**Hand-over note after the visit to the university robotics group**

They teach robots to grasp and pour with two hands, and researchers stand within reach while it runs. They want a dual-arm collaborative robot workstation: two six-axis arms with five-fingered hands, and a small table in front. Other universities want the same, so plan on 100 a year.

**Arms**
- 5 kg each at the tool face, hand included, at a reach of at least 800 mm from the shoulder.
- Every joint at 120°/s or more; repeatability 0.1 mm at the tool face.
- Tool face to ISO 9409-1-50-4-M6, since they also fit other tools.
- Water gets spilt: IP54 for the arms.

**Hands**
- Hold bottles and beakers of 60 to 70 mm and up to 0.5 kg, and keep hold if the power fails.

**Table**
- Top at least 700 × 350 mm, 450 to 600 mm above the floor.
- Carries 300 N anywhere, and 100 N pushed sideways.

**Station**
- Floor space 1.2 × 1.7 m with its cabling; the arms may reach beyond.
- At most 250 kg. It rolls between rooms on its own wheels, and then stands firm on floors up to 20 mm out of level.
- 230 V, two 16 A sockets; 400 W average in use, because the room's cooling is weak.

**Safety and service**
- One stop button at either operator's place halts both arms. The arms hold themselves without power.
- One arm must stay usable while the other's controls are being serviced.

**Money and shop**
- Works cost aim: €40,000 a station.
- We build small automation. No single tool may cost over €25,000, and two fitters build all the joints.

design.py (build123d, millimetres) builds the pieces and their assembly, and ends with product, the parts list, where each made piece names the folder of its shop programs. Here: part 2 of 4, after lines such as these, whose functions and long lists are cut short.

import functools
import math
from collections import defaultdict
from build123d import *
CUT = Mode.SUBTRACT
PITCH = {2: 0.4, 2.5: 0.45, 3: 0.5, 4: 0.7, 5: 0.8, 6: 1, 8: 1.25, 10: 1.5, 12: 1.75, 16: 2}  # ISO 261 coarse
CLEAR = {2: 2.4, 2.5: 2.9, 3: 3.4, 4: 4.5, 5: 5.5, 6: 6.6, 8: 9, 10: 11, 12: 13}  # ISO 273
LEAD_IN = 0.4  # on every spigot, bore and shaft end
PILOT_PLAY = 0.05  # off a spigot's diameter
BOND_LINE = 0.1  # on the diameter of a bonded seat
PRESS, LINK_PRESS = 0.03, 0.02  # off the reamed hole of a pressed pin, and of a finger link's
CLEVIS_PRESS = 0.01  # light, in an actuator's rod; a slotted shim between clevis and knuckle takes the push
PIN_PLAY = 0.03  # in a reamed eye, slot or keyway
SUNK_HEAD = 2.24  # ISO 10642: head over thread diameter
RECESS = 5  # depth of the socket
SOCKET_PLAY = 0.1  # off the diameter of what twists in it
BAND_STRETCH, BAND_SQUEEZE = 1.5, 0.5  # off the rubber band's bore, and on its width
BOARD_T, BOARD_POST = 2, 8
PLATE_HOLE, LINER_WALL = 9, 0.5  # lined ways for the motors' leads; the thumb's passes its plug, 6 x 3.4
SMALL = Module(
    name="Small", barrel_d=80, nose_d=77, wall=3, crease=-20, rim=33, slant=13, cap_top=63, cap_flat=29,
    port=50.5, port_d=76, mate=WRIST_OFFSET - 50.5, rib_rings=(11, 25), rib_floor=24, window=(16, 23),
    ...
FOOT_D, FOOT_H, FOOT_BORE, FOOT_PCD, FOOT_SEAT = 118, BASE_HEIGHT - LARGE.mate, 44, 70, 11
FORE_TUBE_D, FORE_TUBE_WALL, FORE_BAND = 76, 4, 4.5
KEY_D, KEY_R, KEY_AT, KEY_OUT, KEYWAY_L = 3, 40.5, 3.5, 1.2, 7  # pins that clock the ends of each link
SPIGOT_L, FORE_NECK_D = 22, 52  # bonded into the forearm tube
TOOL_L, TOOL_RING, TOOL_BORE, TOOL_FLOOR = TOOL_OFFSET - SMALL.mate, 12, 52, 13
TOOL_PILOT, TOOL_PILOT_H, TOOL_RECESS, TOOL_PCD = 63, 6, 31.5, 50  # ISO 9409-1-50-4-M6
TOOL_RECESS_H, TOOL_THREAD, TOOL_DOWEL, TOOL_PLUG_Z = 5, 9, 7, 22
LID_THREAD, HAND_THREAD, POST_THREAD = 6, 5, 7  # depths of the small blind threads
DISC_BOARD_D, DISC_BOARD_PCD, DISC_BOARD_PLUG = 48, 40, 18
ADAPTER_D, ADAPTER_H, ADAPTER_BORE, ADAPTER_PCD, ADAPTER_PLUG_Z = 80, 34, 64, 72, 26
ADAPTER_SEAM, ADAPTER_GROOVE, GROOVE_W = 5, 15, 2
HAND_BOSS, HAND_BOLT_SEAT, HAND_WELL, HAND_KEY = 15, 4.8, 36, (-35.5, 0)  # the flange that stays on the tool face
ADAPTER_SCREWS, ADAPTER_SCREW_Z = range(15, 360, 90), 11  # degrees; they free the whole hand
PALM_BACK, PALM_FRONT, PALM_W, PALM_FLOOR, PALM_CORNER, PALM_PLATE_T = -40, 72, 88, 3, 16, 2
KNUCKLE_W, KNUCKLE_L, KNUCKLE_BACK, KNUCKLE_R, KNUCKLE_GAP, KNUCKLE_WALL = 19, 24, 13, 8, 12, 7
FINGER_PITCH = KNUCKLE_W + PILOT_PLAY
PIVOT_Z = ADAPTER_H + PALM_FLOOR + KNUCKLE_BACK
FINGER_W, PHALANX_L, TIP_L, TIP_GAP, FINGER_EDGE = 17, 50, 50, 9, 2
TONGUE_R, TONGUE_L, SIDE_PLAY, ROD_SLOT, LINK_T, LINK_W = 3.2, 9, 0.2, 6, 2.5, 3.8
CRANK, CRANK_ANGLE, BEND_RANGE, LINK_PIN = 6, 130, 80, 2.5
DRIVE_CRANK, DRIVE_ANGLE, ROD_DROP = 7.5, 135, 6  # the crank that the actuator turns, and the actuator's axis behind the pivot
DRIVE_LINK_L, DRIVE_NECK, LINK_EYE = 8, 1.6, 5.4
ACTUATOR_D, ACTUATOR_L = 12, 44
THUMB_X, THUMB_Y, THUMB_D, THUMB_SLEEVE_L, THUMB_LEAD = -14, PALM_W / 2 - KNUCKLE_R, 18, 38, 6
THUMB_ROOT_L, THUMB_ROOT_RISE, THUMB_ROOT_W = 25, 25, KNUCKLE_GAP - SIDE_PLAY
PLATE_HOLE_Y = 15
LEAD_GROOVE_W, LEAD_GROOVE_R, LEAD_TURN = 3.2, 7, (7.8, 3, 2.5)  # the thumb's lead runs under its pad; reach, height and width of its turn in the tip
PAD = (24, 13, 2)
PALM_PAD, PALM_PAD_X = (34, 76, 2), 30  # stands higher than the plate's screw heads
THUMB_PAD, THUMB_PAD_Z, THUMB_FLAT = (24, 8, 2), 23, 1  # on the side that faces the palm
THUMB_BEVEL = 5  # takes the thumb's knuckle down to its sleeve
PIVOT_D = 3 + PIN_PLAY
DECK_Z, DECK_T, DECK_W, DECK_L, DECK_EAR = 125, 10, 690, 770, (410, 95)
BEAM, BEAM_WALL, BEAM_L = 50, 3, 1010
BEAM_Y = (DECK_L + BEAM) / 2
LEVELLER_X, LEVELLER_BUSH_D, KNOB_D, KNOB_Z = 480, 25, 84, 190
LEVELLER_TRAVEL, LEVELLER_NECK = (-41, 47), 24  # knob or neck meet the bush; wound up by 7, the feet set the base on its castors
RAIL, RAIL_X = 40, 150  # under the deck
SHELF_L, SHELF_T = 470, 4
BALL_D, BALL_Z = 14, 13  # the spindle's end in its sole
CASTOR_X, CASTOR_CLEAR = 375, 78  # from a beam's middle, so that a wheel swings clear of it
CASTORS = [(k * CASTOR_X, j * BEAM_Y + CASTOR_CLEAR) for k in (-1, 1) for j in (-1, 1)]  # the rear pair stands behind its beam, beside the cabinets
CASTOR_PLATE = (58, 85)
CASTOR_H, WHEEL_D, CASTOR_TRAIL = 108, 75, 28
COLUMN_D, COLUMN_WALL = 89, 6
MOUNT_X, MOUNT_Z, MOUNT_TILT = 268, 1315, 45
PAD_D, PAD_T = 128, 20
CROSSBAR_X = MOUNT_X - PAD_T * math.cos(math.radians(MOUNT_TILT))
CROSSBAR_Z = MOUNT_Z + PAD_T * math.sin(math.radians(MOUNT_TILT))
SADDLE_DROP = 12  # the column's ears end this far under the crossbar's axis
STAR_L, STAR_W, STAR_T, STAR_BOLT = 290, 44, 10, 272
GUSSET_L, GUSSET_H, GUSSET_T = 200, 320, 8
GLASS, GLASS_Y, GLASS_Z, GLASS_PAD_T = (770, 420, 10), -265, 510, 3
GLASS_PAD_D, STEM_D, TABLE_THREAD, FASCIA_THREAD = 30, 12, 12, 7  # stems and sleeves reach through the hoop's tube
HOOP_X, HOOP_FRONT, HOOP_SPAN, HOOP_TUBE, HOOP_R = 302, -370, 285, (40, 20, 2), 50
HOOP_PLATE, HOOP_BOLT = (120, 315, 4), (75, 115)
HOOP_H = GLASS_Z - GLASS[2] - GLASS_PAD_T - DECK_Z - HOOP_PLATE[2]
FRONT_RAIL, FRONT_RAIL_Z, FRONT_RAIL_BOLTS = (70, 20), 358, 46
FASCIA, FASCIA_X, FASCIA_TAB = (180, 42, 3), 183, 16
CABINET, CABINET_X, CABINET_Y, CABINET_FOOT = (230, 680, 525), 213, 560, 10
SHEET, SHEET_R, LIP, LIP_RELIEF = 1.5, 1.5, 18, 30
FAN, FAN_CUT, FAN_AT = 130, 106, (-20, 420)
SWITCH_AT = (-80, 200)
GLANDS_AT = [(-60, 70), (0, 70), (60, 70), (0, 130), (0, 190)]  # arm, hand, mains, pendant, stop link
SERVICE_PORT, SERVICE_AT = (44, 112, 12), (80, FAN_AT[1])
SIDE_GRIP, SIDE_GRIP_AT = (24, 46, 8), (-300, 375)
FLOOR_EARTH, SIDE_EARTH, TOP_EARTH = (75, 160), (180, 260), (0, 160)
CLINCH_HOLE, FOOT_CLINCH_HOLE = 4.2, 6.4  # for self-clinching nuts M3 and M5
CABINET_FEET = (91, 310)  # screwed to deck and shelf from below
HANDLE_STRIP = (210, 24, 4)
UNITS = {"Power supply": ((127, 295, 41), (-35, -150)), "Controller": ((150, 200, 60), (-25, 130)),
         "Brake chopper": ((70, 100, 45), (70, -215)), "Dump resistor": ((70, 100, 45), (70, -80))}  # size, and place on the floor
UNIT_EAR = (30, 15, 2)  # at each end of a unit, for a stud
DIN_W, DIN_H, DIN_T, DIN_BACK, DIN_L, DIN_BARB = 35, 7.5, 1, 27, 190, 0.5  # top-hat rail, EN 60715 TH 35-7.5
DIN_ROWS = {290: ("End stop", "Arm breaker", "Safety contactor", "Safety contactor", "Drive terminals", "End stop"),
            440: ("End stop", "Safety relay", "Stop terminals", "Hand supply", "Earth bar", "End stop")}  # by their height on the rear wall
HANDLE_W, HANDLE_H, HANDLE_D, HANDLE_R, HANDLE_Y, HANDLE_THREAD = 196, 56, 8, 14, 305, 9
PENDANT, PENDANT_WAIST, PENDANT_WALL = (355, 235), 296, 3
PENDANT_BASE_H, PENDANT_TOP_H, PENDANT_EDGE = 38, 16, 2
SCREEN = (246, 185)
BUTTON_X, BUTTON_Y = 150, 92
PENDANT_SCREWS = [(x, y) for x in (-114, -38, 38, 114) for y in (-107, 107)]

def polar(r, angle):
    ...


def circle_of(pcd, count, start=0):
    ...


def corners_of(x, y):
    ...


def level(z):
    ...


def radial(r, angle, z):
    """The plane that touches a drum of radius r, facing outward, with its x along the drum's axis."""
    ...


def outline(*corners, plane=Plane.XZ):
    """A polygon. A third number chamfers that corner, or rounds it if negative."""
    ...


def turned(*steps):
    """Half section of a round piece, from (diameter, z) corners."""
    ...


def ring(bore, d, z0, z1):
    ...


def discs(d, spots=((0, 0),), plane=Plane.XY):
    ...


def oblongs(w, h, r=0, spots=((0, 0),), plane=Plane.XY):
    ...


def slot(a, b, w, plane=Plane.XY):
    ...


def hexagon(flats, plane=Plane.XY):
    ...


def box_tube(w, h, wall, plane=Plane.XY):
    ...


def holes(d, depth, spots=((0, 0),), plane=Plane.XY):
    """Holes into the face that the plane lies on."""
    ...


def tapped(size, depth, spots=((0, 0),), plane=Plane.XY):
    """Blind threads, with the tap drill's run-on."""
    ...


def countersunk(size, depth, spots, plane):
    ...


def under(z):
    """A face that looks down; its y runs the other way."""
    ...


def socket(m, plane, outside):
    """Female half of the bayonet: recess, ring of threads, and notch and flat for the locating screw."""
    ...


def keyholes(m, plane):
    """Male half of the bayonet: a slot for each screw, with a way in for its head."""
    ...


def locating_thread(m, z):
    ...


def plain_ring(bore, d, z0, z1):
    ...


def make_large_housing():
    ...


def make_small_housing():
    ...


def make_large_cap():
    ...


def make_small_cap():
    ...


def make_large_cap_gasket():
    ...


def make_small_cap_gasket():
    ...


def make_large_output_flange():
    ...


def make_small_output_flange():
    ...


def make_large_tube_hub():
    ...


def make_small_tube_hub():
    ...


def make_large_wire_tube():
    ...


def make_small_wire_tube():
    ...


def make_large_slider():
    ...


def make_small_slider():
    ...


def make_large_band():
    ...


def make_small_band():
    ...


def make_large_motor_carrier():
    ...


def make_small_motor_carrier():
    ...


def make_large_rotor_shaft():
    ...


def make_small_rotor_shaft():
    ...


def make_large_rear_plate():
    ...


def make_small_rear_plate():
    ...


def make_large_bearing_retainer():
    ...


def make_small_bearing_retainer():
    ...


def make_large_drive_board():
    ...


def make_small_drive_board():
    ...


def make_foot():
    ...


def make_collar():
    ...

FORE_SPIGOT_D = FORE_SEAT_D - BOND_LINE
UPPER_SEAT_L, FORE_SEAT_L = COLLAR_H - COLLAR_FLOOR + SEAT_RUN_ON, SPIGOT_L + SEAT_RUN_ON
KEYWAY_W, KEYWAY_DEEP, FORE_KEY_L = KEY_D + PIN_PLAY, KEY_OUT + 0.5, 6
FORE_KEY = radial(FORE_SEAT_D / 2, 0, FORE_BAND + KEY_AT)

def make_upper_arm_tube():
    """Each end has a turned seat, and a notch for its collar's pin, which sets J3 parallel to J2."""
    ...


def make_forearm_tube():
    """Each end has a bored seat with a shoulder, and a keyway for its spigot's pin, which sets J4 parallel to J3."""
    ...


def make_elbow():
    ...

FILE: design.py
def make_forearm_end():
    m, back, end = SMALL, FORE_BAND - SMALL.gap, FORE_BAND + FORE_SEAT_L
    pilot = m.pilot_d - SOCKET_PLAY
    with BuildPart() as part:  # the spigot stops on the tube's shoulder, and the neck leaves room for screw heads and spanner
        revolve(turned((40, -RECESS, 1), (pilot, -RECESS, LEAD_IN), (pilot, back), (FORE_NECK_D, back), (FORE_NECK_D, FORE_BAND), (FORE_SPIGOT_D, FORE_BAND),
                       (FORE_SPIGOT_D, end, LEAD_IN), (62, end), (62, FORE_BAND + 2 * KEY_AT), (40, FORE_BAND + 2 * KEY_AT)))
        holes(KEY_D - PRESS, FORE_KEY_L, plane=FORE_KEY)
        extrude(keyholes(m, level(-RECESS)), RECESS + back, mode=CUT)
        locating_thread(m, -RECESS / 2)
    return part.part


def make_forearm_band():
    return plain_ring(SMALL.pilot_d, FORE_TUBE_D + 0.4, -BAND_SQUEEZE / 2, FORE_BAND + BAND_SQUEEZE / 2)


TOOL_SCREWS = circle_of(SMALL.ring_pcd, 5, 36)
DISC_BOARD_SCREWS = circle_of(DISC_BOARD_PCD, 2, 90)


def make_tool_ring():
    with BuildPart() as part:
        revolve(turned((TOOL_BORE - 4, -TOOL_RING - 2), (TOOL_BORE - PILOT_PLAY, -TOOL_RING - 2, LEAD_IN), (TOOL_BORE - PILOT_PLAY, -TOOL_RING),
                       (SMALL.port_d, -TOOL_RING, LEAD_IN), (SMALL.port_d, 0), (TOOL_BORE - 4, 0)))
        socket(SMALL, Plane.XY, SMALL.port_d)
        countersunk(3, TOOL_RING, TOOL_SCREWS, level(-RECESS))
    return part.part


def make_tool_end():
    """The tool face lies at z = 0 and looks down."""
    top, d = TOOL_L - TOOL_RING, SMALL.port_d
    flat = radial(d / 2 - 1, 0, TOOL_PLUG_Z)
    with BuildPart() as part:
        revolve(turned((0, TOOL_RECESS_H), (TOOL_RECESS, TOOL_RECESS_H), (TOOL_RECESS, 0, LEAD_IN), (TOOL_PILOT, 0, 0.6), (TOOL_PILOT, TOOL_PILOT_H), (d, TOOL_PILOT_H, 1),
                       (d, top, LEAD_IN), (TOOL_BORE, top, LEAD_IN), (TOOL_BORE, TOOL_FLOOR), (0, TOOL_FLOOR)))
        tapped(6, TOOL_THREAD, circle_of(TOOL_PCD, 4, 45), under(0))  # ISO 9409-1-50-4-M6
        holes(6, TOOL_DOWEL, [(TOOL_PCD / 2, 0)], under(0))
        tapped(3, LID_THREAD, TOOL_SCREWS, level(top))
        tapped(3, POST_THREAD, DISC_BOARD_SCREWS, level(TOOL_FLOOR))
        extrude(discs(12, plane=flat), 2, mode=CUT)
        holes(8, (d - TOOL_BORE) / 2, plane=flat)
    return part.part


def disc_board():
    with BuildPart() as part:
        extrude(discs(DISC_BOARD_D), BOARD_T)
        holes(3.2, BOARD_T, DISC_BOARD_SCREWS, level(BOARD_T))
    return part.part


def make_tool_board():
    return disc_board()


# ======== Hand. A finger piece has its pivot on the y axis, and bends from +x toward +z.

def make_hand_board():
    return disc_board()


def adapter_screws(d):
    return [radial(d / 2, angle, ADAPTER_SCREW_Z) for angle in ADAPTER_SCREWS]


def make_hand_flange():
    spigot, boss = TOOL_RECESS - PILOT_PLAY, ADAPTER_BORE - PILOT_PLAY
    with BuildPart() as part:
        revolve(turned((0, -4), (spigot, -4, 0.6), (spigot, 0), (ADAPTER_D, 0, 1), (ADAPTER_D, ADAPTER_SEAM), (boss, ADAPTER_SEAM), (boss, HAND_BOSS, 0.6),
                       (HAND_WELL, HAND_BOSS, LEAD_IN), (HAND_WELL, ADAPTER_SEAM), (0, ADAPTER_SEAM)))
        with Locations(level(HAND_BOSS)), PolarLocations(TOOL_PCD / 2, 4, 45):  # ISO 9409-1-50-4-M6
            CounterBoreHole(CLEAR[6] / 2, 5.5, HAND_BOSS - HAND_BOLT_SEAT, HAND_BOSS)
        holes(6 - PRESS, HAND_BOSS, [(TOOL_PCD / 2, 0)], level(HAND_BOSS))
        holes(KEY_D - PRESS, ADAPTER_SEAM, [HAND_KEY], level(ADAPTER_SEAM))
        for plane in adapter_screws(boss):
            tapped(3, TOOL_THREAD, plane=plane)
    return part.part


def make_hand_adapter():
    """A sleeve on the back of the palm, round the hand board, whose sockets face its open end."""
    flat, neck = radial(ADAPTER_D / 2 - 1, 0, ADAPTER_PLUG_Z), ADAPTER_D - 2
    with BuildPart() as part:
        revolve(turned((ADAPTER_BORE, ADAPTER_SEAM, LEAD_IN), (ADAPTER_D, ADAPTER_SEAM), (ADAPTER_D, ADAPTER_H, 0.6), (ADAPTER_BORE, ADAPTER_H, LEAD_IN)))
        for z in (ADAPTER_SEAM, ADAPTER_GROOVE):
            revolve(ring(neck, ADAPTER_D, z, z + GROOVE_W), mode=CUT)
        for plane in adapter_screws(ADAPTER_D):
            countersunk(3, (ADAPTER_D - ADAPTER_BORE) / 2 + 1, [(0, 0)], plane)
        holes(KEYWAY_W, 5, [HAND_KEY], under(ADAPTER_SEAM))
        tapped(3, LID_THREAD, circle_of(ADAPTER_PCD, 4, 45), level(ADAPTER_H))
        extrude(discs(12, plane=flat), 2, mode=CUT)
        holes(8, (ADAPTER_D - ADAPTER_BORE) / 2, plane=flat)
    return part.part


PALM_TOP = PIVOT_Z + KNUCKLE_R
PALM_ROOM = 4 * FINGER_PITCH + PILOT_PLAY
FINGER_YS = [(k - 1.5) * FINGER_PITCH for k in range(4)]
PLATE_SCREWS = [(x, y * (PALM_W + PALM_ROOM) / 4) for x in (6, 54) for y in (-1, 1)]
HAND_POSTS = circle_of(DISC_BOARD_PCD, 2)
KNUCKLE_SCREW = KNUCKLE_L - KNUCKLE_WALL / 2  # behind the pivot


def palm_outline(front, plane, inset=0):
    back, half = PALM_BACK + inset, PALM_W / 2 - inset
    return outline((back, -half, inset - PALM_CORNER), (front, -half), (front, half), (back, half, inset - PALM_CORNER), plane=plane)


def make_right_palm():
    floor = ADAPTER_H + PALM_FLOOR
    with BuildPart() as part:
        extrude(palm_outline(PALM_FRONT, level(ADAPTER_H)), PALM_TOP - ADAPTER_H)
        fillet(part.edges().group_by(Axis.Z)[0], FINGER_EDGE)
        extrude(palm_outline(PALM_FRONT, level(floor), (PALM_W - PALM_ROOM) / 2), PALM_TOP, mode=CUT)
        extrude(oblongs(KNUCKLE_W + 2 * PILOT_PLAY, 20, spots=[(THUMB_X, PALM_W / 2)], plane=level(floor)), PALM_TOP, mode=CUT)
        extrude(slot((-1, -22), (-1, 22), 12, level(floor)), -PALM_FLOOR, mode=CUT)  # the actuators' leads
        countersunk(3, PALM_FLOOR, circle_of(ADAPTER_PCD, 4, 45), level(floor))
        holes(3, PALM_FLOOR, HAND_POSTS, level(floor))
        tapped(2.5, HAND_THREAD, PLATE_SCREWS, level(PALM_TOP))
    return part.part


def make_left_palm():
    with BuildPart() as part:
        mirror(make_right_palm(), Plane.XZ)
    return part.part


def palm_screws():
    return PLATE_SCREWS + [(PALM_FRONT - KNUCKLE_SCREW, y) for y in FINGER_YS] + [(THUMB_X, THUMB_Y - KNUCKLE_SCREW)]


def make_palm_plate():
    """It is turned over for the left hand."""
    with BuildPart() as part:
        extrude(palm_outline(PALM_FRONT - 11, Plane.XY), PALM_PLATE_T)
        extrude(oblongs(KNUCKLE_W + 5, 24, 2, [(THUMB_X, THUMB_Y)]), PALM_PLATE_T, mode=CUT)
        holes(CLEAR[2.5], PALM_PLATE_T, palm_screws(), level(PALM_PLATE_T))
        holes(PLATE_HOLE, PALM_PLATE_T, [(0, PLATE_HOLE_Y)], level(PALM_PLATE_T))  # the thumb's lead
    return part.part


def make_palm_pad():
    with BuildPart() as part:
        extrude(oblongs(*PALM_PAD[:2], 6), PALM_PAD[2])
    return part.part


def across(sketch, width, mode=Mode.ADD):
    """A profile in the plane of bending, to both sides of it."""
    extrude(sketch, width / 2, both=True, mode=mode)


LINK_ROOT, LINK_TIP = polar(CRANK, CRANK_ANGLE), polar(CRANK, -CRANK_ANGLE)
LINK_L = math.dist(LINK_ROOT, (PHALANX_L + LINK_TIP[0], LINK_TIP[1]))
DRIVE_TIP = polar(DRIVE_CRANK, -DRIVE_ANGLE)


def stroke_at(angle):
    """Where the rod's pin stands when the eye is bent by that angle."""
    x, z = polar(DRIVE_CRANK, angle - DRIVE_ANGLE)
    return x - math.sqrt(DRIVE_LINK_L ** 2 - (z + ROD_DROP) ** 2)


ROD_GUIDE = [(stroke_at(angle), -ROD_DROP) for angle in (0, BEND_RANGE)]


def knuckle_fork(*heel):
    with BuildPart() as part:
        across(outline((-KNUCKLE_L, -KNUCKLE_BACK), (KNUCKLE_R, -KNUCKLE_BACK, -4), (KNUCKLE_R, KNUCKLE_R, -KNUCKLE_R), *heel), KNUCKLE_W)
        extrude(oblongs(40, KNUCKLE_GAP, 3.5, [(20 + KNUCKLE_WALL - KNUCKLE_L, 0)]), KNUCKLE_BACK, both=True, mode=CUT)
        across(discs(3 - PRESS, plane=Plane.XZ), KNUCKLE_W, CUT)
        across(discs(LINK_PIN - LINK_PRESS, [LINK_ROOT], Plane.XZ), KNUCKLE_W, CUT)
        across(slot(*ROD_GUIDE, PIVOT_D, Plane.XZ), KNUCKLE_W, CUT)  # guides and stops the rod's pin
        holes(8, KNUCKLE_WALL + 1, plane=radial(KNUCKLE_L, 180, -ROD_DROP))  # M8 x 0.75
    return part.part


def make_knuckle():
    with BuildPart() as part:
        add(knuckle_fork((-KNUCKLE_L, KNUCKLE_R)))
        tapped(2.5, HAND_THREAD, [(-KNUCKLE_SCREW, 0)], level(KNUCKLE_R))
    return part.part


def make_thumb_knuckle():
    return knuckle_fork((-KNUCKLE_R, KNUCKLE_R, -20), (-KNUCKLE_L, KNUCKLE_R - THUMB_BEVEL, -1))


def tongue(tip, back, front, plane=Plane.XZ):
    """The eye at a finger piece's root, with its crank; back and front are the heights at which it meets the body."""
    with BuildSketch(plane) as sketch:
        add(slot((0, 0), tip, 2 * TONGUE_R))
        add(outline((0, TONGUE_R), tip, (tip[0], tip[1] - TONGUE_R), (TONGUE_L + 3, back), (TONGUE_L + 3, front), (TONGUE_L, front), (TONGUE_L, TONGUE_R, -3.1), plane=Plane.XY))
    return sketch.sketch


def crank_holes(plane):
    across(discs(PIVOT_D, plane=plane), KNUCKLE_GAP, CUT)
    across(discs(3 - LINK_PRESS, [DRIVE_TIP], plane), KNUCKLE_GAP, CUT)


def make_phalanx():
    r = KNUCKLE_R
    with BuildPart() as part:
        across(slot((0, 0), (PHALANX_L, 0), 2 * r, Plane.XZ), FINGER_W)
        fillet(part.faces().filter_by(Axis.Y).edges(), FINGER_EDGE)
        split(bisect_by=Plane.YZ.offset(TONGUE_L))
        across(tongue(DRIVE_TIP, -r, r), KNUCKLE_GAP - SIDE_PLAY)
        crank_holes(Plane.XZ)
        across(discs(3 - PRESS, [(PHALANX_L, 0)], Plane.XZ), FINGER_W, CUT)
        extrude(slot((-20, 0), (TONGUE_L, 0), ROD_SLOT), 2 * r, both=True, mode=CUT)  # for the drive link
        extrude(slot((0, 0), (PHALANX_L, 0), ROD_SLOT, level(2 - r)), 2 * r, mode=CUT)  # for the link
        extrude(oblongs(26, TIP_GAP, 3, [(PHALANX_L + 1, 0)]), 2 * r, both=True, mode=CUT)
    return part.part


TIP_FRONT = 6  # the face that carries the pad


def make_fingertip():
    r = KNUCKLE_R
    with BuildPart() as part:
        across(outline((0, -r), (26, -r, -40), (TIP_L, -3, -5), (TIP_L, TIP_FRONT, -3), (0, TIP_FRONT)), FINGER_W)
        fillet(part.faces().filter_by(Axis.Y).edges(), FINGER_EDGE)
        split(bisect_by=Plane.YZ.offset(TONGUE_L))
        across(tongue(LINK_TIP, -r, TIP_FRONT + 0.5), TIP_GAP - SIDE_PLAY)
        split(bisect_by=level(TIP_FRONT), keep=Keep.BOTTOM)
        across(discs(PIVOT_D, plane=Plane.XZ), FINGER_W, CUT)
        across(discs(LINK_PIN - LINK_PRESS, [LINK_TIP], Plane.XZ), FINGER_W, CUT)
        extrude(slot((-20, 0), (2, 0), LINK_T + 0.7), 2 * r, both=True, mode=CUT)
    return part.part


def make_finger_link():
    with BuildPart() as part:
        extrude(slot((0, 0), (LINK_L, 0), LINK_W), LINK_T)
        extrude(discs(LINK_EYE, [(0, 0), (LINK_L, 0)]), LINK_T)
        holes(LINK_PIN + PIN_PLAY, LINK_T, [(0, 0), (LINK_L, 0)], level(LINK_T))
    return part.part


DRIVE_EYES = [(0, 0), (DRIVE_LINK_L, 0)]


def make_drive_link():
    """Joins the actuator's rod to the crank. Its neck lies beside the line of the pins, and folds under a knock before anything else gives."""
    with BuildPart() as part:
        extrude(slot(*DRIVE_EYES, LINK_EYE), LINK_T)
        extrude(slot((DRIVE_LINK_L / 2, DRIVE_NECK + (LINK_T - LINK_EYE) / 2), (DRIVE_LINK_L / 2, LINK_EYE), LINK_T), LINK_T, mode=CUT)
        holes(PIVOT_D, LINK_T, DRIVE_EYES, level(LINK_T))
    return part.part


def make_finger_pad():
    with BuildPart() as part:
        extrude(oblongs(*PAD[:2], 4), PAD[2])
    return part.part


def thumb_eye(side):
    """The thumb root's second eye, which faces the first and is square to it."""
    return Pos(THUMB_ROOT_L, 0, THUMB_ROOT_RISE) * Rot(90 * side, 0, 0) * Rot(0, 0, 180)


def make_right_thumb_root():
    half, neck, end = THUMB_ROOT_W / 2, THUMB_ROOT_L - TONGUE_L, THUMB_ROOT_L + TONGUE_L
    low, high = THUMB_ROOT_RISE - half, THUMB_ROOT_RISE + half
    with BuildPart() as plan:
        across(tongue(DRIVE_TIP, -half, half + 1, Plane(thumb_eye(1) * Plane.XZ.location)), 4 * high)
        split(bisect_by=Plane.XZ.offset(half), keep=Keep.BOTTOM)
        split(bisect_by=Plane.YZ.offset(neck + 2))
        across(outline((-TONGUE_L, -half), (neck, -half), (neck, -TONGUE_R, -2.6), (THUMB_ROOT_L, -TONGUE_R), (THUMB_ROOT_L, half), (-TONGUE_L, half), plane=Plane.XY), 2 * high)
    with BuildPart() as part:
        with BuildSketch(Plane.XZ) as side:
            add(slot((0, 0), DRIVE_TIP, 2 * TONGUE_R))
            add(outline((0, TONGUE_R), DRIVE_TIP, (DRIVE_TIP[0], DRIVE_TIP[1] - TONGUE_R), (neck - 1, -half, -5), (neck - 1, low, -2.6), (end, low), (end, high),
                        (TONGUE_L, high, -3), (TONGUE_L, TONGUE_R, -3.1), plane=Plane.XY))
            add(slot((neck + ROD_SLOT / 2, THUMB_ROOT_RISE), (end, THUMB_ROOT_RISE), ROD_SLOT), mode=CUT)
        across(side.sketch, 2 * high)
        add(plan.part, mode=Mode.INTERSECT)
        across(slot((-20, 0), (TONGUE_L - 4, 0), ROD_SLOT), 2 * high, CUT)
        for eye in (Location(), thumb_eye(1)):
            crank_holes(Plane(eye * Plane.XZ.location))
    return part.part


def make_left_thumb_root():
    with BuildPart() as part:
        mirror(make_right_thumb_root(), Plane.XZ)
    return part.part


THUMB_FACE = radial(THUMB_D / 2 - THUMB_FLAT, 0, THUMB_PAD_Z)


def make_thumb_pad():
    with BuildPart() as part:
        extrude(oblongs(*THUMB_PAD[:2], 3), THUMB_PAD[2])
    return part.part


def make_thumb_sleeve():
    """It goes on over the actuator's plug and lead. The lead is then laid back in the open groove, and tip and pad cover it."""
    bore = ACTUATOR_D + BOND_LINE
    with BuildPart() as part:
        revolve(turned((bore, 0, LEAD_IN), (THUMB_D, 0, 1.5), (THUMB_D, THUMB_SLEEVE_L, LEAD_IN), (bore, THUMB_SLEEVE_L)))
        extrude(slot((THUMB_LEAD, 0), (THUMB_SLEEVE_L + 1, 0), LEAD_GROOVE_W, radial(LEAD_GROOVE_R, 0, 0)), THUMB_D / 2, mode=CUT)
        extrude(oblongs(THUMB_PAD[0] + 2, THUMB_D, plane=THUMB_FACE), THUMB_FLAT + 1, mode=CUT)
    return part.part


TIP_SOCKET = ACTUATOR_L - THUMB_SLEEVE_L


def lead_turn():
    """Room in the thumb's tip for the lead, from the actuator's tail to the sleeve's groove."""
    reach, high, wide = LEAD_TURN
    with BuildPart() as part:
        across(outline((0, 0), (reach, 0), (reach, TIP_SOCKET + high, -high), (0, TIP_SOCKET + high)), wide)
    return part.part


def make_thumb_tip():
    deep = TIP_SOCKET
    with BuildPart() as part:
        revolve(turned((ACTUATOR_D + BOND_LINE, 0), (THUMB_D, 0), (THUMB_D - 0.6, deep + 6, -6), (0, deep + 6), (0, deep), (ACTUATOR_D + BOND_LINE, deep)))
        add(lead_turn(), mode=CUT)
    return part.part


def make_actuator():
    """Its nose stands on z = 0 and points up."""
    with BuildPart() as part:
        revolve(turned((0, -ACTUATOR_L), (ACTUATOR_D, -ACTUATOR_L, 0.5), (ACTUATOR_D, 0), (8, 0), (8, 7, LEAD_IN), (5.1, 7), (5.1, -20), (0, -20)))
    return part.part


def make_actuator_rod():
    with BuildPart() as part:
        extrude(discs(7, plane=Plane.YZ), 3.4, both=True)  # the clevis passes the knuckle's thread
        across(slot((-7, 0), (0, 0), 5.6, Plane.XZ), 8, Mode.INTERSECT)
        extrude(discs(5, plane=Plane.YZ), -30)
        across(oblongs(LINK_EYE + 2 * SIDE_PLAY, 8, plane=Plane.XZ), LINK_T + SIDE_PLAY, CUT)
        across(discs(3 - CLEVIS_PRESS, plane=Plane.XZ), 8, CUT)
    return part.part


# ======== Base, column and table

def sawn_box(w, h, wall, length):
    extrude(box_tube(w, h, wall, Plane.YZ), length / 2, both=True)


def make_beam():
    with BuildPart() as part:
        sawn_box(BEAM, BEAM, BEAM_WALL, BEAM_L)
        holes(LEVELLER_BUSH_D, BEAM, [(-LEVELLER_X, 0), (LEVELLER_X, 0)], level(BEAM / 2))
    return part.part


def rail(length):
    with BuildPart() as part:
        sawn_box(RAIL, RAIL, BEAM_WALL, length)
    return part.part


def make_deck_rail():
    return rail(DECK_L)


def make_cross_rail():
    return rail(2 * RAIL_X - RAIL)


def make_shelf_rail():
    return rail(SHELF_L)


BUSH_L, BUSH_THREAD = BEAM + 8, 24


def make_leveller_bush():
    d = LEVELLER_BUSH_D - 0.2
    with BuildPart() as part:
        revolve(turned((16, 0), (d, 0, 1), (d, BUSH_L, 1), (17, BUSH_L), (17, BUSH_THREAD), (16, BUSH_THREAD)))
    return part.part


HOOP_Y = HOOP_FRONT + HOOP_SPAN / 2
HOOP_BOLTS = [(x, HOOP_Y + y) for x, y in corners_of(HOOP_X - HOOP_BOLT[0], HOOP_BOLT[1])]
STAR_BOLTS = circle_of(2 * STAR_BOLT, 4)
SHELF_Y = BEAM_Y + BEAM / 2


def cabinet_bolts(end):
    """Under the cabinets' front (-1) or rear (1) feet."""
    return [(side * CABINET_X + k * CABINET_FEET[0], CABINET_Y + end * CABINET_FEET[1]) for side in (-1, 1) for k in (-1, 1)]


def make_deck():
    x, y, (ear_x, ear_l) = DECK_W / 2, DECK_L / 2, DECK_EAR
    side = [(ear_x, -y), (ear_x, ear_l - y, -30), (x, ear_l - y, -15), (x, y)]
    with BuildPart() as part:
        extrude(outline(*side, *[(-a, b, *r) for a, b, *r in side[::-1]], plane=Plane.XY), DECK_T)
        holes(CLEAR[12], DECK_T, CASTORS[::2], level(DECK_T))
        holes(CLEAR[5], DECK_T, cabinet_bolts(-1), level(DECK_T))
        holes(10, DECK_T, STAR_BOLTS, level(DECK_T))
        holes(8, DECK_T, HOOP_BOLTS, level(DECK_T))
    return part.part


def make_castor_plate():
    half, length = CASTOR_PLATE[0] / 2, CASTOR_PLATE[1]
    with BuildPart() as part:
        extrude(outline((-half, 0), (half, 0), (half, length, -20), (-half, length, -20), plane=Plane.XY), DECK_T)
        holes(CLEAR[12], DECK_T, [(0, CASTOR_CLEAR - BEAM / 2)], level(DECK_T))
    return part.part


def make_shelf():
    with BuildPart() as part:
        extrude(outline((-DECK_W / 2, 0), (DECK_W / 2, 0), (DECK_W / 2, SHELF_L, -20), (-DECK_W / 2, SHELF_L, -20), plane=Plane.XY), SHELF_T)
        holes(CLEAR[5], SHELF_T, [(x, y - SHELF_Y) for x, y in cabinet_bolts(1)], level(SHELF_T))
    return part.part


def make_column_foot():
    w = STAR_W / 2
    arm = [(STAR_L, -w, -10), (STAR_L, w, -10), (80, w, -20), (w, 80, -20)]
    with BuildPart() as part:
        extrude(outline(*[(a * c - b * s, a * s + b * c, r) for c, s in ((1, 0), (0, 1), (-1, 0), (0, -1)) for a, b, r in arm], plane=Plane.XY), STAR_T)
        holes(CLEAR[10], STAR_T, STAR_BOLTS, level(STAR_T))
    return part.part


COLUMN_H = CROSSBAR_Z - DECK_Z - STAR_T  # to the crossbar's axis
VENT_D, HAND_SOCKET_X = 8, 88
CROSSBAR_REAR, HAND_GLAND_X = Plane((0, COLUMN_D / 2, 0), x_dir=(1, 0, 0), z_dir=(0, 1, 0)), 32


def make_column():
    with BuildPart() as part:
        revolve(ring(COLUMN_D - 2 * COLUMN_WALL, COLUMN_D, 0, COLUMN_H - SADDLE_DROP))
        extrude(discs(COLUMN_D, [(0, COLUMN_H)], Plane.YZ), COLUMN_D, both=True, mode=CUT)
    return part.part


def mount(side):
    """An arm's mounting face, with z along J1."""
    return Pos(side * MOUNT_X, 0, MOUNT_Z) * Rot(0, side * (90 + MOUNT_TILT), 0) * Rot(0, 0, 90 - 90 * side)


def make_crossbar():
    with BuildPart() as part:
        extrude(discs(COLUMN_D, plane=Plane.YZ), CROSSBAR_X + COLUMN_D, both=True)
        extrude(discs(COLUMN_D - 2 * COLUMN_WALL, plane=Plane.YZ), CROSSBAR_X + COLUMN_D, both=True, mode=CUT)
        for side in (1, -1):
            split(bisect_by=Plane(Pos(0, 0, -CROSSBAR_Z) * mount(side)).offset(-PAD_T), keep=Keep.BOTTOM)
        holes(VENT_D, 20, plane=under(-COLUMN_D / 2))  # vents the column for welding and stoving
        holes(16, 20, [(-HAND_GLAND_X, 0), (HAND_GLAND_X, 0)], CROSSBAR_REAR)  # M16 x 1.5, for the hands' cables
        holes(20, 20, [(-HAND_SOCKET_X, 0), (HAND_SOCKET_X, 0)], Plane.XZ.offset(COLUMN_D / 2))  # M20 x 1.5
    return part.part


def make_arm_pad():
    spigot = FOOT_BORE - PILOT_PLAY
    with BuildPart() as part:
        revolve(turned((20, -PAD_T), (PAD_D, -PAD_T, 1), (PAD_D, 0, 3), (spigot, 0), (spigot, 3, 0.6), (20, 3)))
        holes(8, PAD_T, circle_of(FOOT_PCD, 4, 45))
        holes(6 - PRESS, PAD_T, [(FOOT_PCD / 2, 0)])
    return part.part


def make_gusset():
    with BuildPart() as part:
        extrude(outline((0, 0), (GUSSET_L, 0), (GUSSET_L, 12), (12, GUSSET_H), (0, GUSSET_H), plane=Plane.XY), GUSSET_T)
    return part.part


HOOP_HOLES = [FRONT_RAIL_Z - DECK_Z - HOOP_PLATE[2] + k * FRONT_RAIL_BOLTS / 2 for k in (-1, 1)]
HOOP_PADS = [(0, HOOP_R + GLASS_PAD_D / 2), (0, HOOP_SPAN - HOOP_R - GLASS_PAD_D / 2)]
LEG_BACK = Plane((0, HOOP_TUBE[1] / 2, 0), x_dir=(-1, 0, 0), z_dir=(0, 1, 0))
STEM_L, STEM_HOLE = HOOP_TUBE[1] - HOOP_TUBE[2], STEM_D + 0.3


def make_hoop():
    """Its front leg stands on the origin."""
    with BuildPart() as part:
        with BuildLine(Plane.YZ) as path:
            FilletPolyline((0, 0), (0, HOOP_H - HOOP_TUBE[1] / 2), (HOOP_SPAN, HOOP_H - HOOP_TUBE[1] / 2), (HOOP_SPAN, 0), radius=HOOP_R)
        sweep(box_tube(*HOOP_TUBE), path.line)
        holes(CLEAR[6], HOOP_TUBE[1], [(0, z) for z in HOOP_HOLES], Plane.XZ.offset(HOOP_TUBE[1] / 2))
        holes(STEM_HOLE, HOOP_TUBE[2], [(0, z) for z in HOOP_HOLES], LEG_BACK)
        holes(CLEAR[6], HOOP_TUBE[1], HOOP_PADS, level(HOOP_H))
        holes(STEM_HOLE, HOOP_TUBE[2], HOOP_PADS, level(HOOP_H))
    return part.part


def make_glass_pad():
    """Bonded to the glass. Its stem stands on the lower wall of the hoop's tube, and is screwed from below."""
    neck, top = STEM_L + 0.5, STEM_L + GLASS_PAD_T
    with BuildPart() as part:
        revolve(turned((0, 0), (STEM_D, 0, LEAD_IN), (STEM_D, neck), (GLASS_PAD_D, neck, LEAD_IN), (GLASS_PAD_D, top), (0, top)))
        tapped(6, TABLE_THREAD, plane=under(0))
    return part.part


def make_hoop_plate():
    w, length, t = HOOP_PLATE
    with BuildPart() as part:
        extrude(oblongs(w, length, 6, [(HOOP_TUBE[0] / 2 + 6 - w / 2, 0)]), t)
        holes(CLEAR[8], t, [(-HOOP_BOLT[0], k * HOOP_BOLT[1]) for k in (-1, 1)], level(t))
    return part.part


FASCIA_SCREWS = [(k * (FASCIA[0] - FASCIA_TAB) / 2, (FASCIA[1] + FASCIA_TAB) / 2) for k in (-1, 1)]
FASCIA_DROP = 8


def make_front_rail():
    high, deep = FRONT_RAIL
    face = Plane.XZ.offset(deep / 2)
    with BuildPart() as part:
        extrude(oblongs(deep, high, plane=Plane.YZ), HOOP_X + HOOP_TUBE[0] / 2, both=True)
        tapped(6, TABLE_THREAD, corners_of(HOOP_X, FRONT_RAIL_BOLTS / 2), face)
        tapped(4, FASCIA_THREAD, [(side * FASCIA_X + x, y - FASCIA_DROP) for side in (1, -1) for x, y in FASCIA_SCREWS], face)
    return part.part

def make_fascia():
    with BuildPart() as part:
        extrude(oblongs(*FASCIA[:2]), FASCIA[2])
        extrude(oblongs(FASCIA_TAB, FASCIA_TAB, spots=FASCIA_SCREWS), FASCIA[2])
        holes(CLEAR[4], FASCIA[2], FASCIA_SCREWS, level(FASCIA[2]))
    return part.part


# ======== Cabinet and pendant

BODY_W, BODY_L, BODY_H, FOLD = CABINET[0] - 2 * SHEET, CABINET[1], CABINET[2] - SHEET, SHEET_R + SHEET
LIP_HOLE = LIP - 6
SIDE_SCREWS = [(k * (BODY_L / 2 - LIP_HOLE), z) for k in (-1, 1) for z in (60, BODY_H - 60)] + [(0, LIP_HOLE)]
TOP_SCREWS = corners_of((HANDLE_W - HANDLE_D) / 2, BODY_L / 2 - LIP_HOLE)
HANDLE_SCREWS = corners_of((HANDLE_W - HANDLE_D) / 2, HANDLE_Y)
FAN_SCREWS = corners_of(FAN / 2 - 6, FAN / 2 - 6)
CABINET_FRONT, CABINET_REAR = Plane.XZ.offset(BODY_L / 2), Plane((0, BODY_L / 2, 0), x_dir=(-1, 0, 0), z_dir=(0, 1, 0))


def unit_studs(name):
    return [(0, k * (UNITS[name][0][1] / 2 + UNIT_EAR[1] - 6)) for k in (-1, 1)]


FLOOR_STUDS = [(a + u, b + v) for name, (_, (a, b)) in UNITS.items() for u, v in unit_studs(name)]
DIN_STUDS = [(k * (DIN_L / 2 - 8), 0) for k in (-1, 1)]
WALL_STUDS = [(x, z) for z in DIN_ROWS for x, _ in DIN_STUDS]
GRIP_SCREWS = [(0, k * (SIDE_GRIP[1] / 2 - 10)) for k in (-1, 1)]


def fold(edge, out, up, length, high):
    """A square bend and its flange. edge: the middle of the flat's edge, on the sheet's outer face."""
    with BuildSketch(Plane(edge, x_dir=out, z_dir=Vector(out).cross(Vector(up)))) as sketch:
        with BuildLine():
            RadiusArc((0, 0), (FOLD, FOLD), -FOLD)
            Polyline((FOLD, FOLD), (FOLD, high), (SHEET_R, high), (SHEET_R, FOLD))
            RadiusArc((SHEET_R, FOLD), (0, SHEET), SHEET_R)
            Line((0, SHEET), (0, 0))
        make_face()
    extrude(sketch.sketch, length / 2, both=True)


def make_cabinet_body():
    x, y = BODY_W / 2 - FOLD, BODY_L / 2 - FOLD
    with BuildPart() as part:
        extrude(oblongs(2 * x, 2 * y), SHEET)
        for k in (-1, 1):
            fold((k * x, 0, 0), (k, 0, 0), (0, 0, 1), BODY_L - 2 * LIP_RELIEF, LIP)
            fold((0, k * y, 0), (0, k, 0), (0, 0, 1), 2 * x, BODY_H - FOLD)
            fold((0, k * BODY_L / 2, BODY_H - FOLD), (0, 0, 1), (0, -k, 0), 2 * x, LIP)
            for j in (-1, 1):
                fold((j * x, k * BODY_L / 2, BODY_H / 2), (j, 0, 0), (0, -k, 0), BODY_H - 2 * LIP_RELIEF, LIP)
        extrude(oblongs(FAN_CUT, FAN_CUT, 3, [FAN_AT], CABINET_FRONT), -SHEET, mode=CUT)
        holes(CLINCH_HOLE, SHEET, [(FAN_AT[0] + a, FAN_AT[1] + b) for a, b in FAN_SCREWS], CABINET_FRONT)
        holes(22.5, SHEET, [SWITCH_AT, SERVICE_AT], CABINET_FRONT)  # IEC 60947-5-1 panel holes
        holes(20.5, SHEET, GLANDS_AT, CABINET_REAR)
        holes(4, SHEET, [FLOOR_EARTH, *FLOOR_STUDS], level(SHEET))
        holes(4, SHEET, WALL_STUDS, CABINET_REAR)
        holes(CLINCH_HOLE, BODY_W, SIDE_SCREWS, Plane.YZ.offset(BODY_W / 2))
        holes(CLINCH_HOLE, SHEET, TOP_SCREWS, level(BODY_H))
        holes(FOOT_CLINCH_HOLE, SHEET, corners_of(*CABINET_FEET), level(SHEET))
    return part.part


def make_cabinet_side():
    with BuildPart() as part:
        extrude(oblongs(BODY_L, BODY_H, FOLD, [(0, BODY_H / 2)]), SHEET)
        holes(CLEAR[3], SHEET, SIDE_SCREWS, level(SHEET))
        holes(4, SHEET, [SIDE_EARTH], level(SHEET))
        holes(CLEAR[3], SHEET, GRIP_SCREWS, Plane(Pos(*SIDE_GRIP_AT, SHEET)))
        for z in range(90, 200, 14):  # air outlet
            extrude(slot((160, z), (280, z), 5), SHEET, mode=CUT)
    return part.part


def make_cabinet_top():
    with BuildPart() as part:
        extrude(oblongs(*CABINET[:2], 2), SHEET)
        holes(CLEAR[3], SHEET, TOP_SCREWS, level(SHEET))
        holes(CLEAR[4], SHEET, HANDLE_SCREWS, level(SHEET))
        holes(4, SHEET, [TOP_EARTH], level(SHEET))
    return part.part


def make_handle_strip():  # spreads a handle's load under the top
    w, length, t = HANDLE_STRIP
    with BuildPart() as part:
        extrude(oblongs(w, length, 3), t)
        holes(CLEAR[4], t, [(x, 0) for x, y in HANDLE_SCREWS if y > 0], level(t))
    return part.part


def make_cabinet_handle():
    x, z = (HANDLE_W - HANDLE_D) / 2, HANDLE_H - HANDLE_D / 2
    with BuildPart() as part:
        with BuildLine(Plane.XZ) as path:
            FilletPolyline((-x, 0), (-x, z), (x, z), (x, 0), radius=HANDLE_R)
        sweep(discs(HANDLE_D, [(-x, 0)]), path.line)
        tapped(4, HANDLE_THREAD, [(-x, 0), (x, 0)], under(0))
    return part.part


PENDANT_CORNER = [(PENDANT[0] / 2 + 3, 90), (PENDANT[0] / 2 - 24.5, PENDANT[1] / 2)]
PENDANT_DRAFT, GLAND_HOLE = 1, 16.5


@functools.cache
def pendant_outline():
    """Four corner ears, and a waist with finger scallops at each end."""
    waist = PENDANT_WAIST / 2
    quarter = [(waist + 4, 14, -14), (waist - 4, 28, -14), (waist + 3, 42, -14), (waist - 2, 56, -10), (*PENDANT_CORNER[0], -10), (*PENDANT_CORNER[1], -14)]
    half = [(x, -y, r) for x, y, r in quarter[::-1]] + [(waist - 4, 0, -14)] + quarter
    return outline(*half, *[(-x, -y, r) for x, y, r in half], plane=Plane.XY)


def pendant_prism(inset, high):
    with BuildPart(mode=Mode.PRIVATE) as prism:
        with BuildSketch():
            add(pendant_outline())
            if inset:
                offset(amount=-inset)
        extrude(amount=-abs(high), taper=PENDANT_DRAFT)
    add(prism.part.mirror(Plane.XY) if high > 0 else prism.part)


def pendant_gland():
    (x0, y0), (x1, y1) = PENDANT_CORNER
    return Plane(Pos((x0 + x1) / 2, -(y0 + y1) / 2, 0) * Rot(0, 0, -45) * Rot(0, 90 + PENDANT_DRAFT, 0) * Pos(PENDANT_BASE_H / 2, 0, 0))


def screw_notches(wide, z, taper):
    for x, y in PENDANT_SCREWS:
        extrude(slot((x, y), (x, 1.15 * y), wide, under(z)), PENDANT_BASE_H, taper=-taper, mode=CUT)


def pendant_base_skin():
    """The shells part at z = 0."""
    with BuildPart() as part:
        pendant_prism(0, -PENDANT_BASE_H)
        screw_notches(7, -PENDANT_WALL, PENDANT_DRAFT)
    return part.part


def pendant_base_room():
    with BuildPart() as part:
        pendant_prism(PENDANT_WALL, PENDANT_WALL - PENDANT_BASE_H)
        screw_notches(12, 0, PENDANT_DRAFT)
    return part.part


def make_pendant_base():
    with BuildPart() as part:
        add(pendant_base_skin())
        add(pendant_base_room(), mode=CUT)
        holes(CLEAR[3], PENDANT_WALL, PENDANT_SCREWS)
        holes(GLAND_HOLE, PENDANT_WALL + 2, plane=pendant_gland().offset(1))
    return part.part


def pendant_top_skin():
    with BuildPart() as part:
        pendant_prism(0, PENDANT_TOP_H)
        chamfer(part.faces().sort_by(Axis.Z)[-1].edges(), PENDANT_EDGE)
    return part.part


def pendant_top_room():
    inside = PENDANT_TOP_H - PENDANT_WALL
    with BuildPart() as part:
        pendant_prism(PENDANT_WALL, inside)
        with Locations(*PENDANT_SCREWS):
            Cone(3.3, 3.5, inside, align=(Align.CENTER, Align.CENTER, Align.MIN), mode=CUT)
        extrude(discs(2.4, PENDANT_SCREWS), 11, taper=0.6)
        extrude(oblongs(*SCREEN, 2, plane=level(inside)), PENDANT_WALL, taper=2)
        extrude(discs(22.5, [(BUTTON_X, BUTTON_Y)], level(inside)), PENDANT_WALL)  # IEC 60947-5-1 panel holes
        extrude(discs(16.2, [(-BUTTON_X, BUTTON_Y)], level(inside)), PENDANT_WALL)
    return part.part


def make_pendant_top():
    with BuildPart() as part:
        add(pendant_top_skin())
        add(pendant_top_room(), mode=CUT)
    return part.part


# ======== Bought parts

HEADS = {"ISO4762": {3: (5.5, 3), 4: (7, 4), 5: (8.5, 5), 6: (10, 6), 8: (13, 8)}, "ISO7380": {2.5: (4.7, 1.5), 3: (5.7, 1.65), 4: (7.6, 2.2), 6: (10.5, 3.3), 8: (14, 4.4)},
         "ISO4017": {3: (5.5, 2), 4: (7, 2.8), 10: (16, 6.4)}, "ISO7045": {3: (5.6, 2.4)}, "TAPPING": {2.9: (5.5, 2.4)}}


def make_screw(standard, d, length):
    tip = [(0, -length), (d, -length, 0.12 * d)]
    with BuildPart() as part:
        if standard == "ISO10642":
            high = 0
            revolve(turned(*tip, (d, (1 - SUNK_HEAD) * d / 2), (SUNK_HEAD * d, 0), (0, 0)))
        elif standard == "ISO4026":
            high = 0
            revolve(turned(*tip, (d, 0), (0, 0)))
        elif standard == "ISO4017":
            revolve(turned(*tip, (d, 0), (0, 0)))
            extrude(hexagon(HEADS[standard][d][0]), HEADS[standard][d][1])
        else:
            head, high = HEADS[standard][d]
            revolve(turned(*tip, (d, 0), (head, 0), (head, high, 0.1 * d if standard == "ISO4762" else 0.75 * high), (0, high)))
        if standard != "ISO4017":
            extrude(hexagon((0.8 if standard == "ISO4762" else 0.6) * d, level(high)), -0.4 * d, mode=CUT)
    return part.part


def make_nut(d, flats, high):
    with BuildPart() as part:
        extrude(hexagon(flats), high)
        holes(d, high, plane=level(high))
    return part.part


def make_lock_nut(d, flats, hex_high, high):
    with BuildPart() as part:
        extrude(hexagon(flats), hex_high)
        revolve(turned((0, hex_high), (0.94 * flats, hex_high), (0.94 * flats, high, 0.07 * flats), (0, high)))
        holes(d, high, plane=level(high))
    return part.part


def make_round(*steps):
    with BuildPart() as part:
        revolve(turned(*steps))
    return part.part


def make_block(w, length, high, r=2):
    with BuildPart() as part:
        extrude(oblongs(w, length, r), high)
    return part.part


def make_floor_unit(name):
    w, length, high = UNITS[name][0]
    with BuildPart() as part:
        extrude(oblongs(w, length, 2), high)
        extrude(oblongs(UNIT_EAR[0], length + 2 * UNIT_EAR[1], 2), UNIT_EAR[2])
        holes(CLEAR[4], UNIT_EAR[2], unit_studs(name), level(UNIT_EAR[2]))
    return part.part


def make_mounting_rail():
    back, lip = DIN_BACK / 2, DIN_H - DIN_T
    half = [(back, 0), (back, lip), (DIN_W / 2, lip), (DIN_W / 2, DIN_H), (back - DIN_T, DIN_H), (back - DIN_T, DIN_T)]
    with BuildPart() as part:
        extrude(outline(*half, *[(-y, z) for y, z in half[::-1]], plane=Plane.YZ), DIN_L / 2, both=True)
        holes(CLEAR[4], DIN_T, DIN_STUDS, level(DIN_T))
    return part.part


def make_rail_unit(w, length, high):
    """Its sprung catches snap behind the lips of a top-hat rail, whose back lies on z = 0."""
    side, barb, lip, back = DIN_W / 2 + 0.1, DIN_W / 2 - DIN_BARB, DIN_H - DIN_T, DIN_H / 2
    half = [(side, DIN_H), (side, lip), (barb, lip), (side, back), (length / 2, back), (length / 2, high, 2)]
    with BuildPart() as part:
        extrude(outline(*half, *[(-y, *rest) for y, *rest in half[::-1]], plane=Plane.YZ), w / 2, both=True)
    return part.part


def make_service_port():
    w, length, high = SERVICE_PORT
    with BuildPart() as part:
        extrude(oblongs(w, length, 14), 4)
        extrude(oblongs(w - 4, length - 4, 12), high)
        fillet(part.edges().group_by(Axis.Z)[-1], 3)
        extrude(discs(22), -24)
    return part.part


def make_side_grip():
    with BuildPart() as part:
        extrude(oblongs(*SIDE_GRIP[:2], 5), SIDE_GRIP[2])
        fillet(part.edges().group_by(Axis.Z)[-1], 2)
        holes(3, LID_THREAD, GRIP_SCREWS, under(0))
    return part.part


def make_standoff(length, stud):
    with BuildPart() as part:
        extrude(hexagon(5.5), length)
        extrude(discs(3), -stud)
        holes(3, min(8, length - 2), plane=level(length))
    return part.part


def make_gland(d, bore):
    with BuildPart() as part:
        revolve(turned((bore, -8), (d, -8), (d, 0), (d + 3, 0), (d + 3, 22, -3), (bore, 22)))
        extrude(hexagon(d + 4), 4)
        holes(bore, 4, plane=level(4))
    return part.part


def make_knurled(knurl, *steps):
    """A round connector whose ring (diameter, from, to) is knurled."""
    d, start, end = knurl
    with BuildPart() as part:
        revolve(turned(*steps))
        with BuildSketch(level(start)):
            with PolarLocations(d / 2, 24, 7.5):
                Rectangle(d / 20, d / 20, rotation=45)
        extrude(amount=end - start, mode=CUT)
    return part.part


KNOB_HUB, KNOB_PIN = KNOB_Z - 20, 10  # heights of the hub over the floor, and of its cross pin


def ball_end(play):
    """The spindle's ball, drawn as two cones"""
    d, r = BALL_D + play, BALL_D / 2
    return [(0, BALL_Z - r), (d - 6, BALL_Z - r), (d, BALL_Z), (d - 4, BALL_Z + 5), (d - 4, LEVELLER_NECK - 1)]


def make_levelling_foot():
    with BuildPart() as part:
        revolve(turned(*ball_end(0), (BALL_D - 4, LEVELLER_NECK - 0.5), (16, LEVELLER_NECK - 0.5), (16, KNOB_Z + 4, 1), (0, KNOB_Z + 4)))
        across(discs(4 - PRESS, [(0, KNOB_HUB + KNOB_PIN)], Plane.XZ), 16, CUT)
    return part.part


def make_levelling_sole():
    with BuildPart() as part:
        revolve(turned((0, 0), (90, 0), (90, 12, -3), (30, LEVELLER_NECK), (18, LEVELLER_NECK), (18, LEVELLER_NECK - 1), *ball_end(0.1)[::-1]))
    return part.part


def make_star_knob():
    with BuildPart() as part:
        revolve(turned((16, 0), (32, 0), (36, 16), (KNOB_D, 20), (KNOB_D, 40, -8), (0, 40), (0, 24), (16, 24)))
        holes(30, 40, circle_of(KNOB_D + 16, 7), level(40))
        across(discs(4, [(0, KNOB_PIN)], Plane.XZ), KNOB_D, CUT)
    return part.part


def make_beam_plug():
    inside = BEAM - 2 * BEAM_WALL  # its barbed ribs are drawn as a plain shank
    with BuildPart() as part:
        extrude(oblongs(BEAM, BEAM, 2 * BEAM_WALL), 3)
        extrude(oblongs(inside, inside, BEAM_WALL), -10)
    return part.part


WHEEL_AXLE = (CASTOR_TRAIL, WHEEL_D / 2 - CASTOR_H)


def make_castor_fork():
    with BuildPart() as part:
        revolve(turned((0, -18), (56, -18), (56, 0, 4), (12, 0), (12, 25, 1), (0, 25)))
        across(outline((-22, -18), (26, -18), (CASTOR_TRAIL + 12, WHEEL_AXLE[1] - 10, -8), (CASTOR_TRAIL - 12, WHEEL_AXLE[1] - 10, -8)), 36)
        across(oblongs(120, 100, spots=[(0, -72)], plane=Plane.XZ), 28.4, CUT)
        across(discs(10, [WHEEL_AXLE], Plane.XZ), 40)
    return part.part


HOLDER_OUT, CONDUIT_D, CLAMP_W, CLAMP_EAR, CLAMP_GAP = 17, 20, 20, 3.5, 0.5


def clamp_ears(d):
    return [(k * (d / 2 + 9), 0) for k in (-1, 1)]


def make_clamp_half(d, holder):
    """A half band with two ears. The tapped half carries the ring for the conduit; the other is slotted."""
    with BuildPart() as part:
        with BuildSketch():
            Circle(d / 2 + 2)
            with Locations((1, 0)):
                Rectangle(2 * CLAMP_EAR + 2, d + 30)
            with Locations((d / 2 + HOLDER_OUT, 0)):
                Circle(HOLDER_OUT - 1)
                Circle(CONDUIT_D / 2 + 2.5, mode=CUT)
            Circle(d / 2, mode=CUT)
        extrude(amount=CLAMP_W / 2, both=True)
        extrude(discs(5 if holder else CLEAR[5], clamp_ears(d), Plane.YZ), CLAMP_EAR + 2, both=True, mode=CUT)
        for angle in (125, 180, 235):
            extrude(oblongs(5, 22, plane=radial(d / 2 + 3, angle, 0)), -8, mode=CUT)
        split(bisect_by=Plane.YZ.offset(CLAMP_GAP if holder else -CLAMP_GAP), keep=Keep.TOP if holder else Keep.BOTTOM)
    return part.part


HOOD_H, HOOD_OUT = 105, 23


def make_hand_connector():
    """Angled bulkhead housing with its latched hood. The thread points to -z and the hood to +y."""
    upright = Plane((0, -20, HOOD_OUT), x_dir=(1, 0, 0), z_dir=(0, 1, 0))
    with BuildPart() as part:
        revolve(turned((0, -8), (20, -8), (20, 0), (28, 0), (28, 10), (0, 10)))
        extrude(oblongs(30, 30, 6, plane=upright), 46)
        extrude(oblongs(38, 36, 3, plane=upright.offset(40)), 12)
        extrude(oblongs(33, 33, 4, plane=upright.offset(52)), 48)
        extrude(hexagon(27, upright.offset(100)), HOOD_H - 80)
    return part.part


def make_filter_fan():
    with BuildPart() as part:
        extrude(oblongs(FAN, FAN, 6), 6)
        extrude(oblongs(FAN_CUT - 1, FAN_CUT - 1, 4), -28)
        with BuildSketch(level(6)):  # the grille's raised frame
            RectangleRounded(FAN - 14, FAN - 14, 16)
            RectangleRounded(FAN - 24, FAN - 24, 11, mode=CUT)
        extrude(amount=3)
        for d in range(36, 100, 12):
            revolve(ring(d, d + 7, -28, 6), mode=CUT)
        for w, h in ((FAN_CUT, 5), (5, FAN_CUT)):
            extrude(oblongs(w, h), 6)
        holes(CLEAR[3], 6, FAN_SCREWS, level(6))
    return part.part


TAG_T = 0.8


def make_earth_tag():
    with BuildPart() as part:
        extrude(slot((0, 0), (10, 0), 8), TAG_T)
        holes(4.3, TAG_T, plane=level(TAG_T))
    return part.part


def make_main_switch():
    with BuildPart() as part:
        revolve(turned((0, -50), (22, -50), (22, 0), (50, 0), (50, 10, 3), (0, 10)))
        extrude(oblongs(10, 44, 3, plane=level(10)), 14)
    return part.part


# ======== List of pieces

PIECES, SHAPES = {}, {}
ALUMINIUM, HARD_ALUMINIUM, STEEL = "aluminium 6061-T6", "aluminium 7075-T6", "mild steel S235"
ORANGE, BLACK_COAT, BLACK_ANODISED, BLACK_PLASTIC = "#f07c1e paint", "#26272a paint", "black anodised", "black plastic"


def made(name, shape, material, finish, **more):
    SHAPES[name] = shape
    PIECES[name] = {"folder": name.lower().replace(" ", "_"), "material": material, "finish": finish, **more}


def bought(name, text, shape, *sizes, **more):
    SHAPES[name] = functools.partial(shape, *sizes)
    PIECES[name] = {"bought": text, **more}
    return name


def thread(male, d, z0, z1, spots=((0, 0),), pitch=None):
    return [{"male": male, "d": d, "pitch": pitch or PITCH[d], "from": [x, y, z0], "to": [x, y, z1]} for x, y in spots]


def screw(kind, d, length):
    standard = {"Cap": "ISO4762", "Hex": "ISO4017", "Button": "ISO7380", "Sunk": "ISO10642", "Pan": "ISO7045", "Set": "ISO4026"}[kind]
    finish = {"finish": "blackened steel"} if kind == "Cap" or kind == "Hex" and d < 6 else {}
    return bought(f"{kind} screw M{d}x{length}", f"{standard} M{d}x{length}", make_screw, standard, d, length, **finish)


def dowel(d, length):
    return bought(f"Pin {d}x{length}", f"ISO2338 {d}x{length}", make_round, (0, 0), (d, 0, d / 10), (d, length, d / 10), (0, length))


def standoff(length, stud):
    return bought(f"Standoff {length}", f"hexagon standoff, male and female M3, {length} long", make_standoff, length, stud, material="steel", finish="nickel",
                  threads=thread(True, 3, 0, -stud) + thread(False, 3, length, max(length - 8, 2)))


def liner(d, length):
    return bought(f"Lead liner {d}", f"silicone sleeve {d} x {LINER_WALL}, {length} long", plain_ring, d - 2 * LINER_WALL, d - BOND_LINE, -length, 0, material="silicone", finish="white rubber")


def panel_nut(d, pitch):
    return bought(f"Panel nut M{d}x{pitch}", f"panel lock nut M{d} x {pitch}", make_nut, d, d + 4, 4, material="PA6", finish=BLACK_PLASTIC, threads=thread(False, d, 0, 4, pitch=pitch))


# Housings and elbow are A356-T6: solution treated, quenched and aged before they are machined. The grade is named without its temper
made("Large housing", make_large_housing, "aluminium A356", ORANGE)
made("Small housing", make_small_housing, "aluminium A356", ORANGE)
made("Large cap", make_large_cap, "ABS", BLACK_PLASTIC)
made("Small cap", make_small_cap, "ABS", BLACK_PLASTIC)
made("Large cap gasket", make_large_cap_gasket, "foam", "black rubber")
made("Small cap gasket", make_small_cap_gasket, "foam", "black rubber")
made("Large output flange", make_large_output_flange, HARD_ALUMINIUM, BLACK_ANODISED)
made("Small output flange", make_small_output_flange, HARD_ALUMINIUM, BLACK_ANODISED)
made("Large tube hub", make_large_tube_hub, ALUMINIUM, "aluminium")
made("Small tube hub", make_small_tube_hub, ALUMINIUM, "aluminium")
made("Large wire tube", make_large_wire_tube, "stainless steel 304", "stainless steel")
made("Small wire tube", make_small_wire_tube, "stainless steel 304", "stainless steel")
made("Large slider", make_large_slider, "acetal (POM)", BLACK_PLASTIC)
made("Small slider", make_small_slider, "acetal (POM)", BLACK_PLASTIC)
made("Large band", make_large_band, "rubber NBR", "black rubber")
made("Small band", make_small_band, "rubber NBR", "black rubber")
made("Large motor carrier", make_large_motor_carrier, ALUMINIUM, "aluminium")
made("Small motor carrier", make_small_motor_carrier, ALUMINIUM, "aluminium")
made("Large rotor shaft", make_large_rotor_shaft, "steel C45", "steel")
made("Small rotor shaft", make_small_rotor_shaft, "steel C45", "steel")
made("Large rear plate", make_large_rear_plate, ALUMINIUM, "aluminium")
made("Small rear plate", make_small_rear_plate, ALUMINIUM, "aluminium")
made("Large bearing retainer", make_large_bearing_retainer, "steel DC01", "zinc steel")
made("Small bearing retainer", make_small_bearing_retainer, "steel DC01", "zinc steel")
made("Large drive board", make_large_drive_board, "FR4", "green plastic")
made("Small drive board", make_small_drive_board, "FR4", "green plastic")
made("Foot", make_foot, ALUMINIUM, BLACK_ANODISED)
made("Collar", make_collar, ALUMINIUM, BLACK_ANODISED)
made("Upper arm tube", make_upper_arm_tube, ALUMINIUM, ORANGE)
made("Elbow", make_elbow, "aluminium A356", ORANGE)
made("Forearm tube", make_forearm_tube, ALUMINIUM, ORANGE)
made("Forearm end", make_forearm_end, ALUMINIUM, BLACK_ANODISED)
made("Forearm band", make_forearm_band, "rubber NBR", "black rubber")
made("Tool ring", make_tool_ring, ALUMINIUM, BLACK_ANODISED)
made("Tool end", make_tool_end, ALUMINIUM, BLACK_ANODISED)
made("Tool board", make_tool_board, "FR4", "green plastic")
made("Hand flange", make_hand_flange, ALUMINIUM, "aluminium")
made("Hand adapter", make_hand_adapter, ALUMINIUM, "aluminium")
made("Hand board", make_hand_board, "FR4", "green plastic")
made("Right palm", make_right_palm, ALUMINIUM, "aluminium")
made("Left palm", make_left_palm, ALUMINIUM, "aluminium")
made("Palm plate", make_palm_plate, ALUMINIUM, "aluminium")
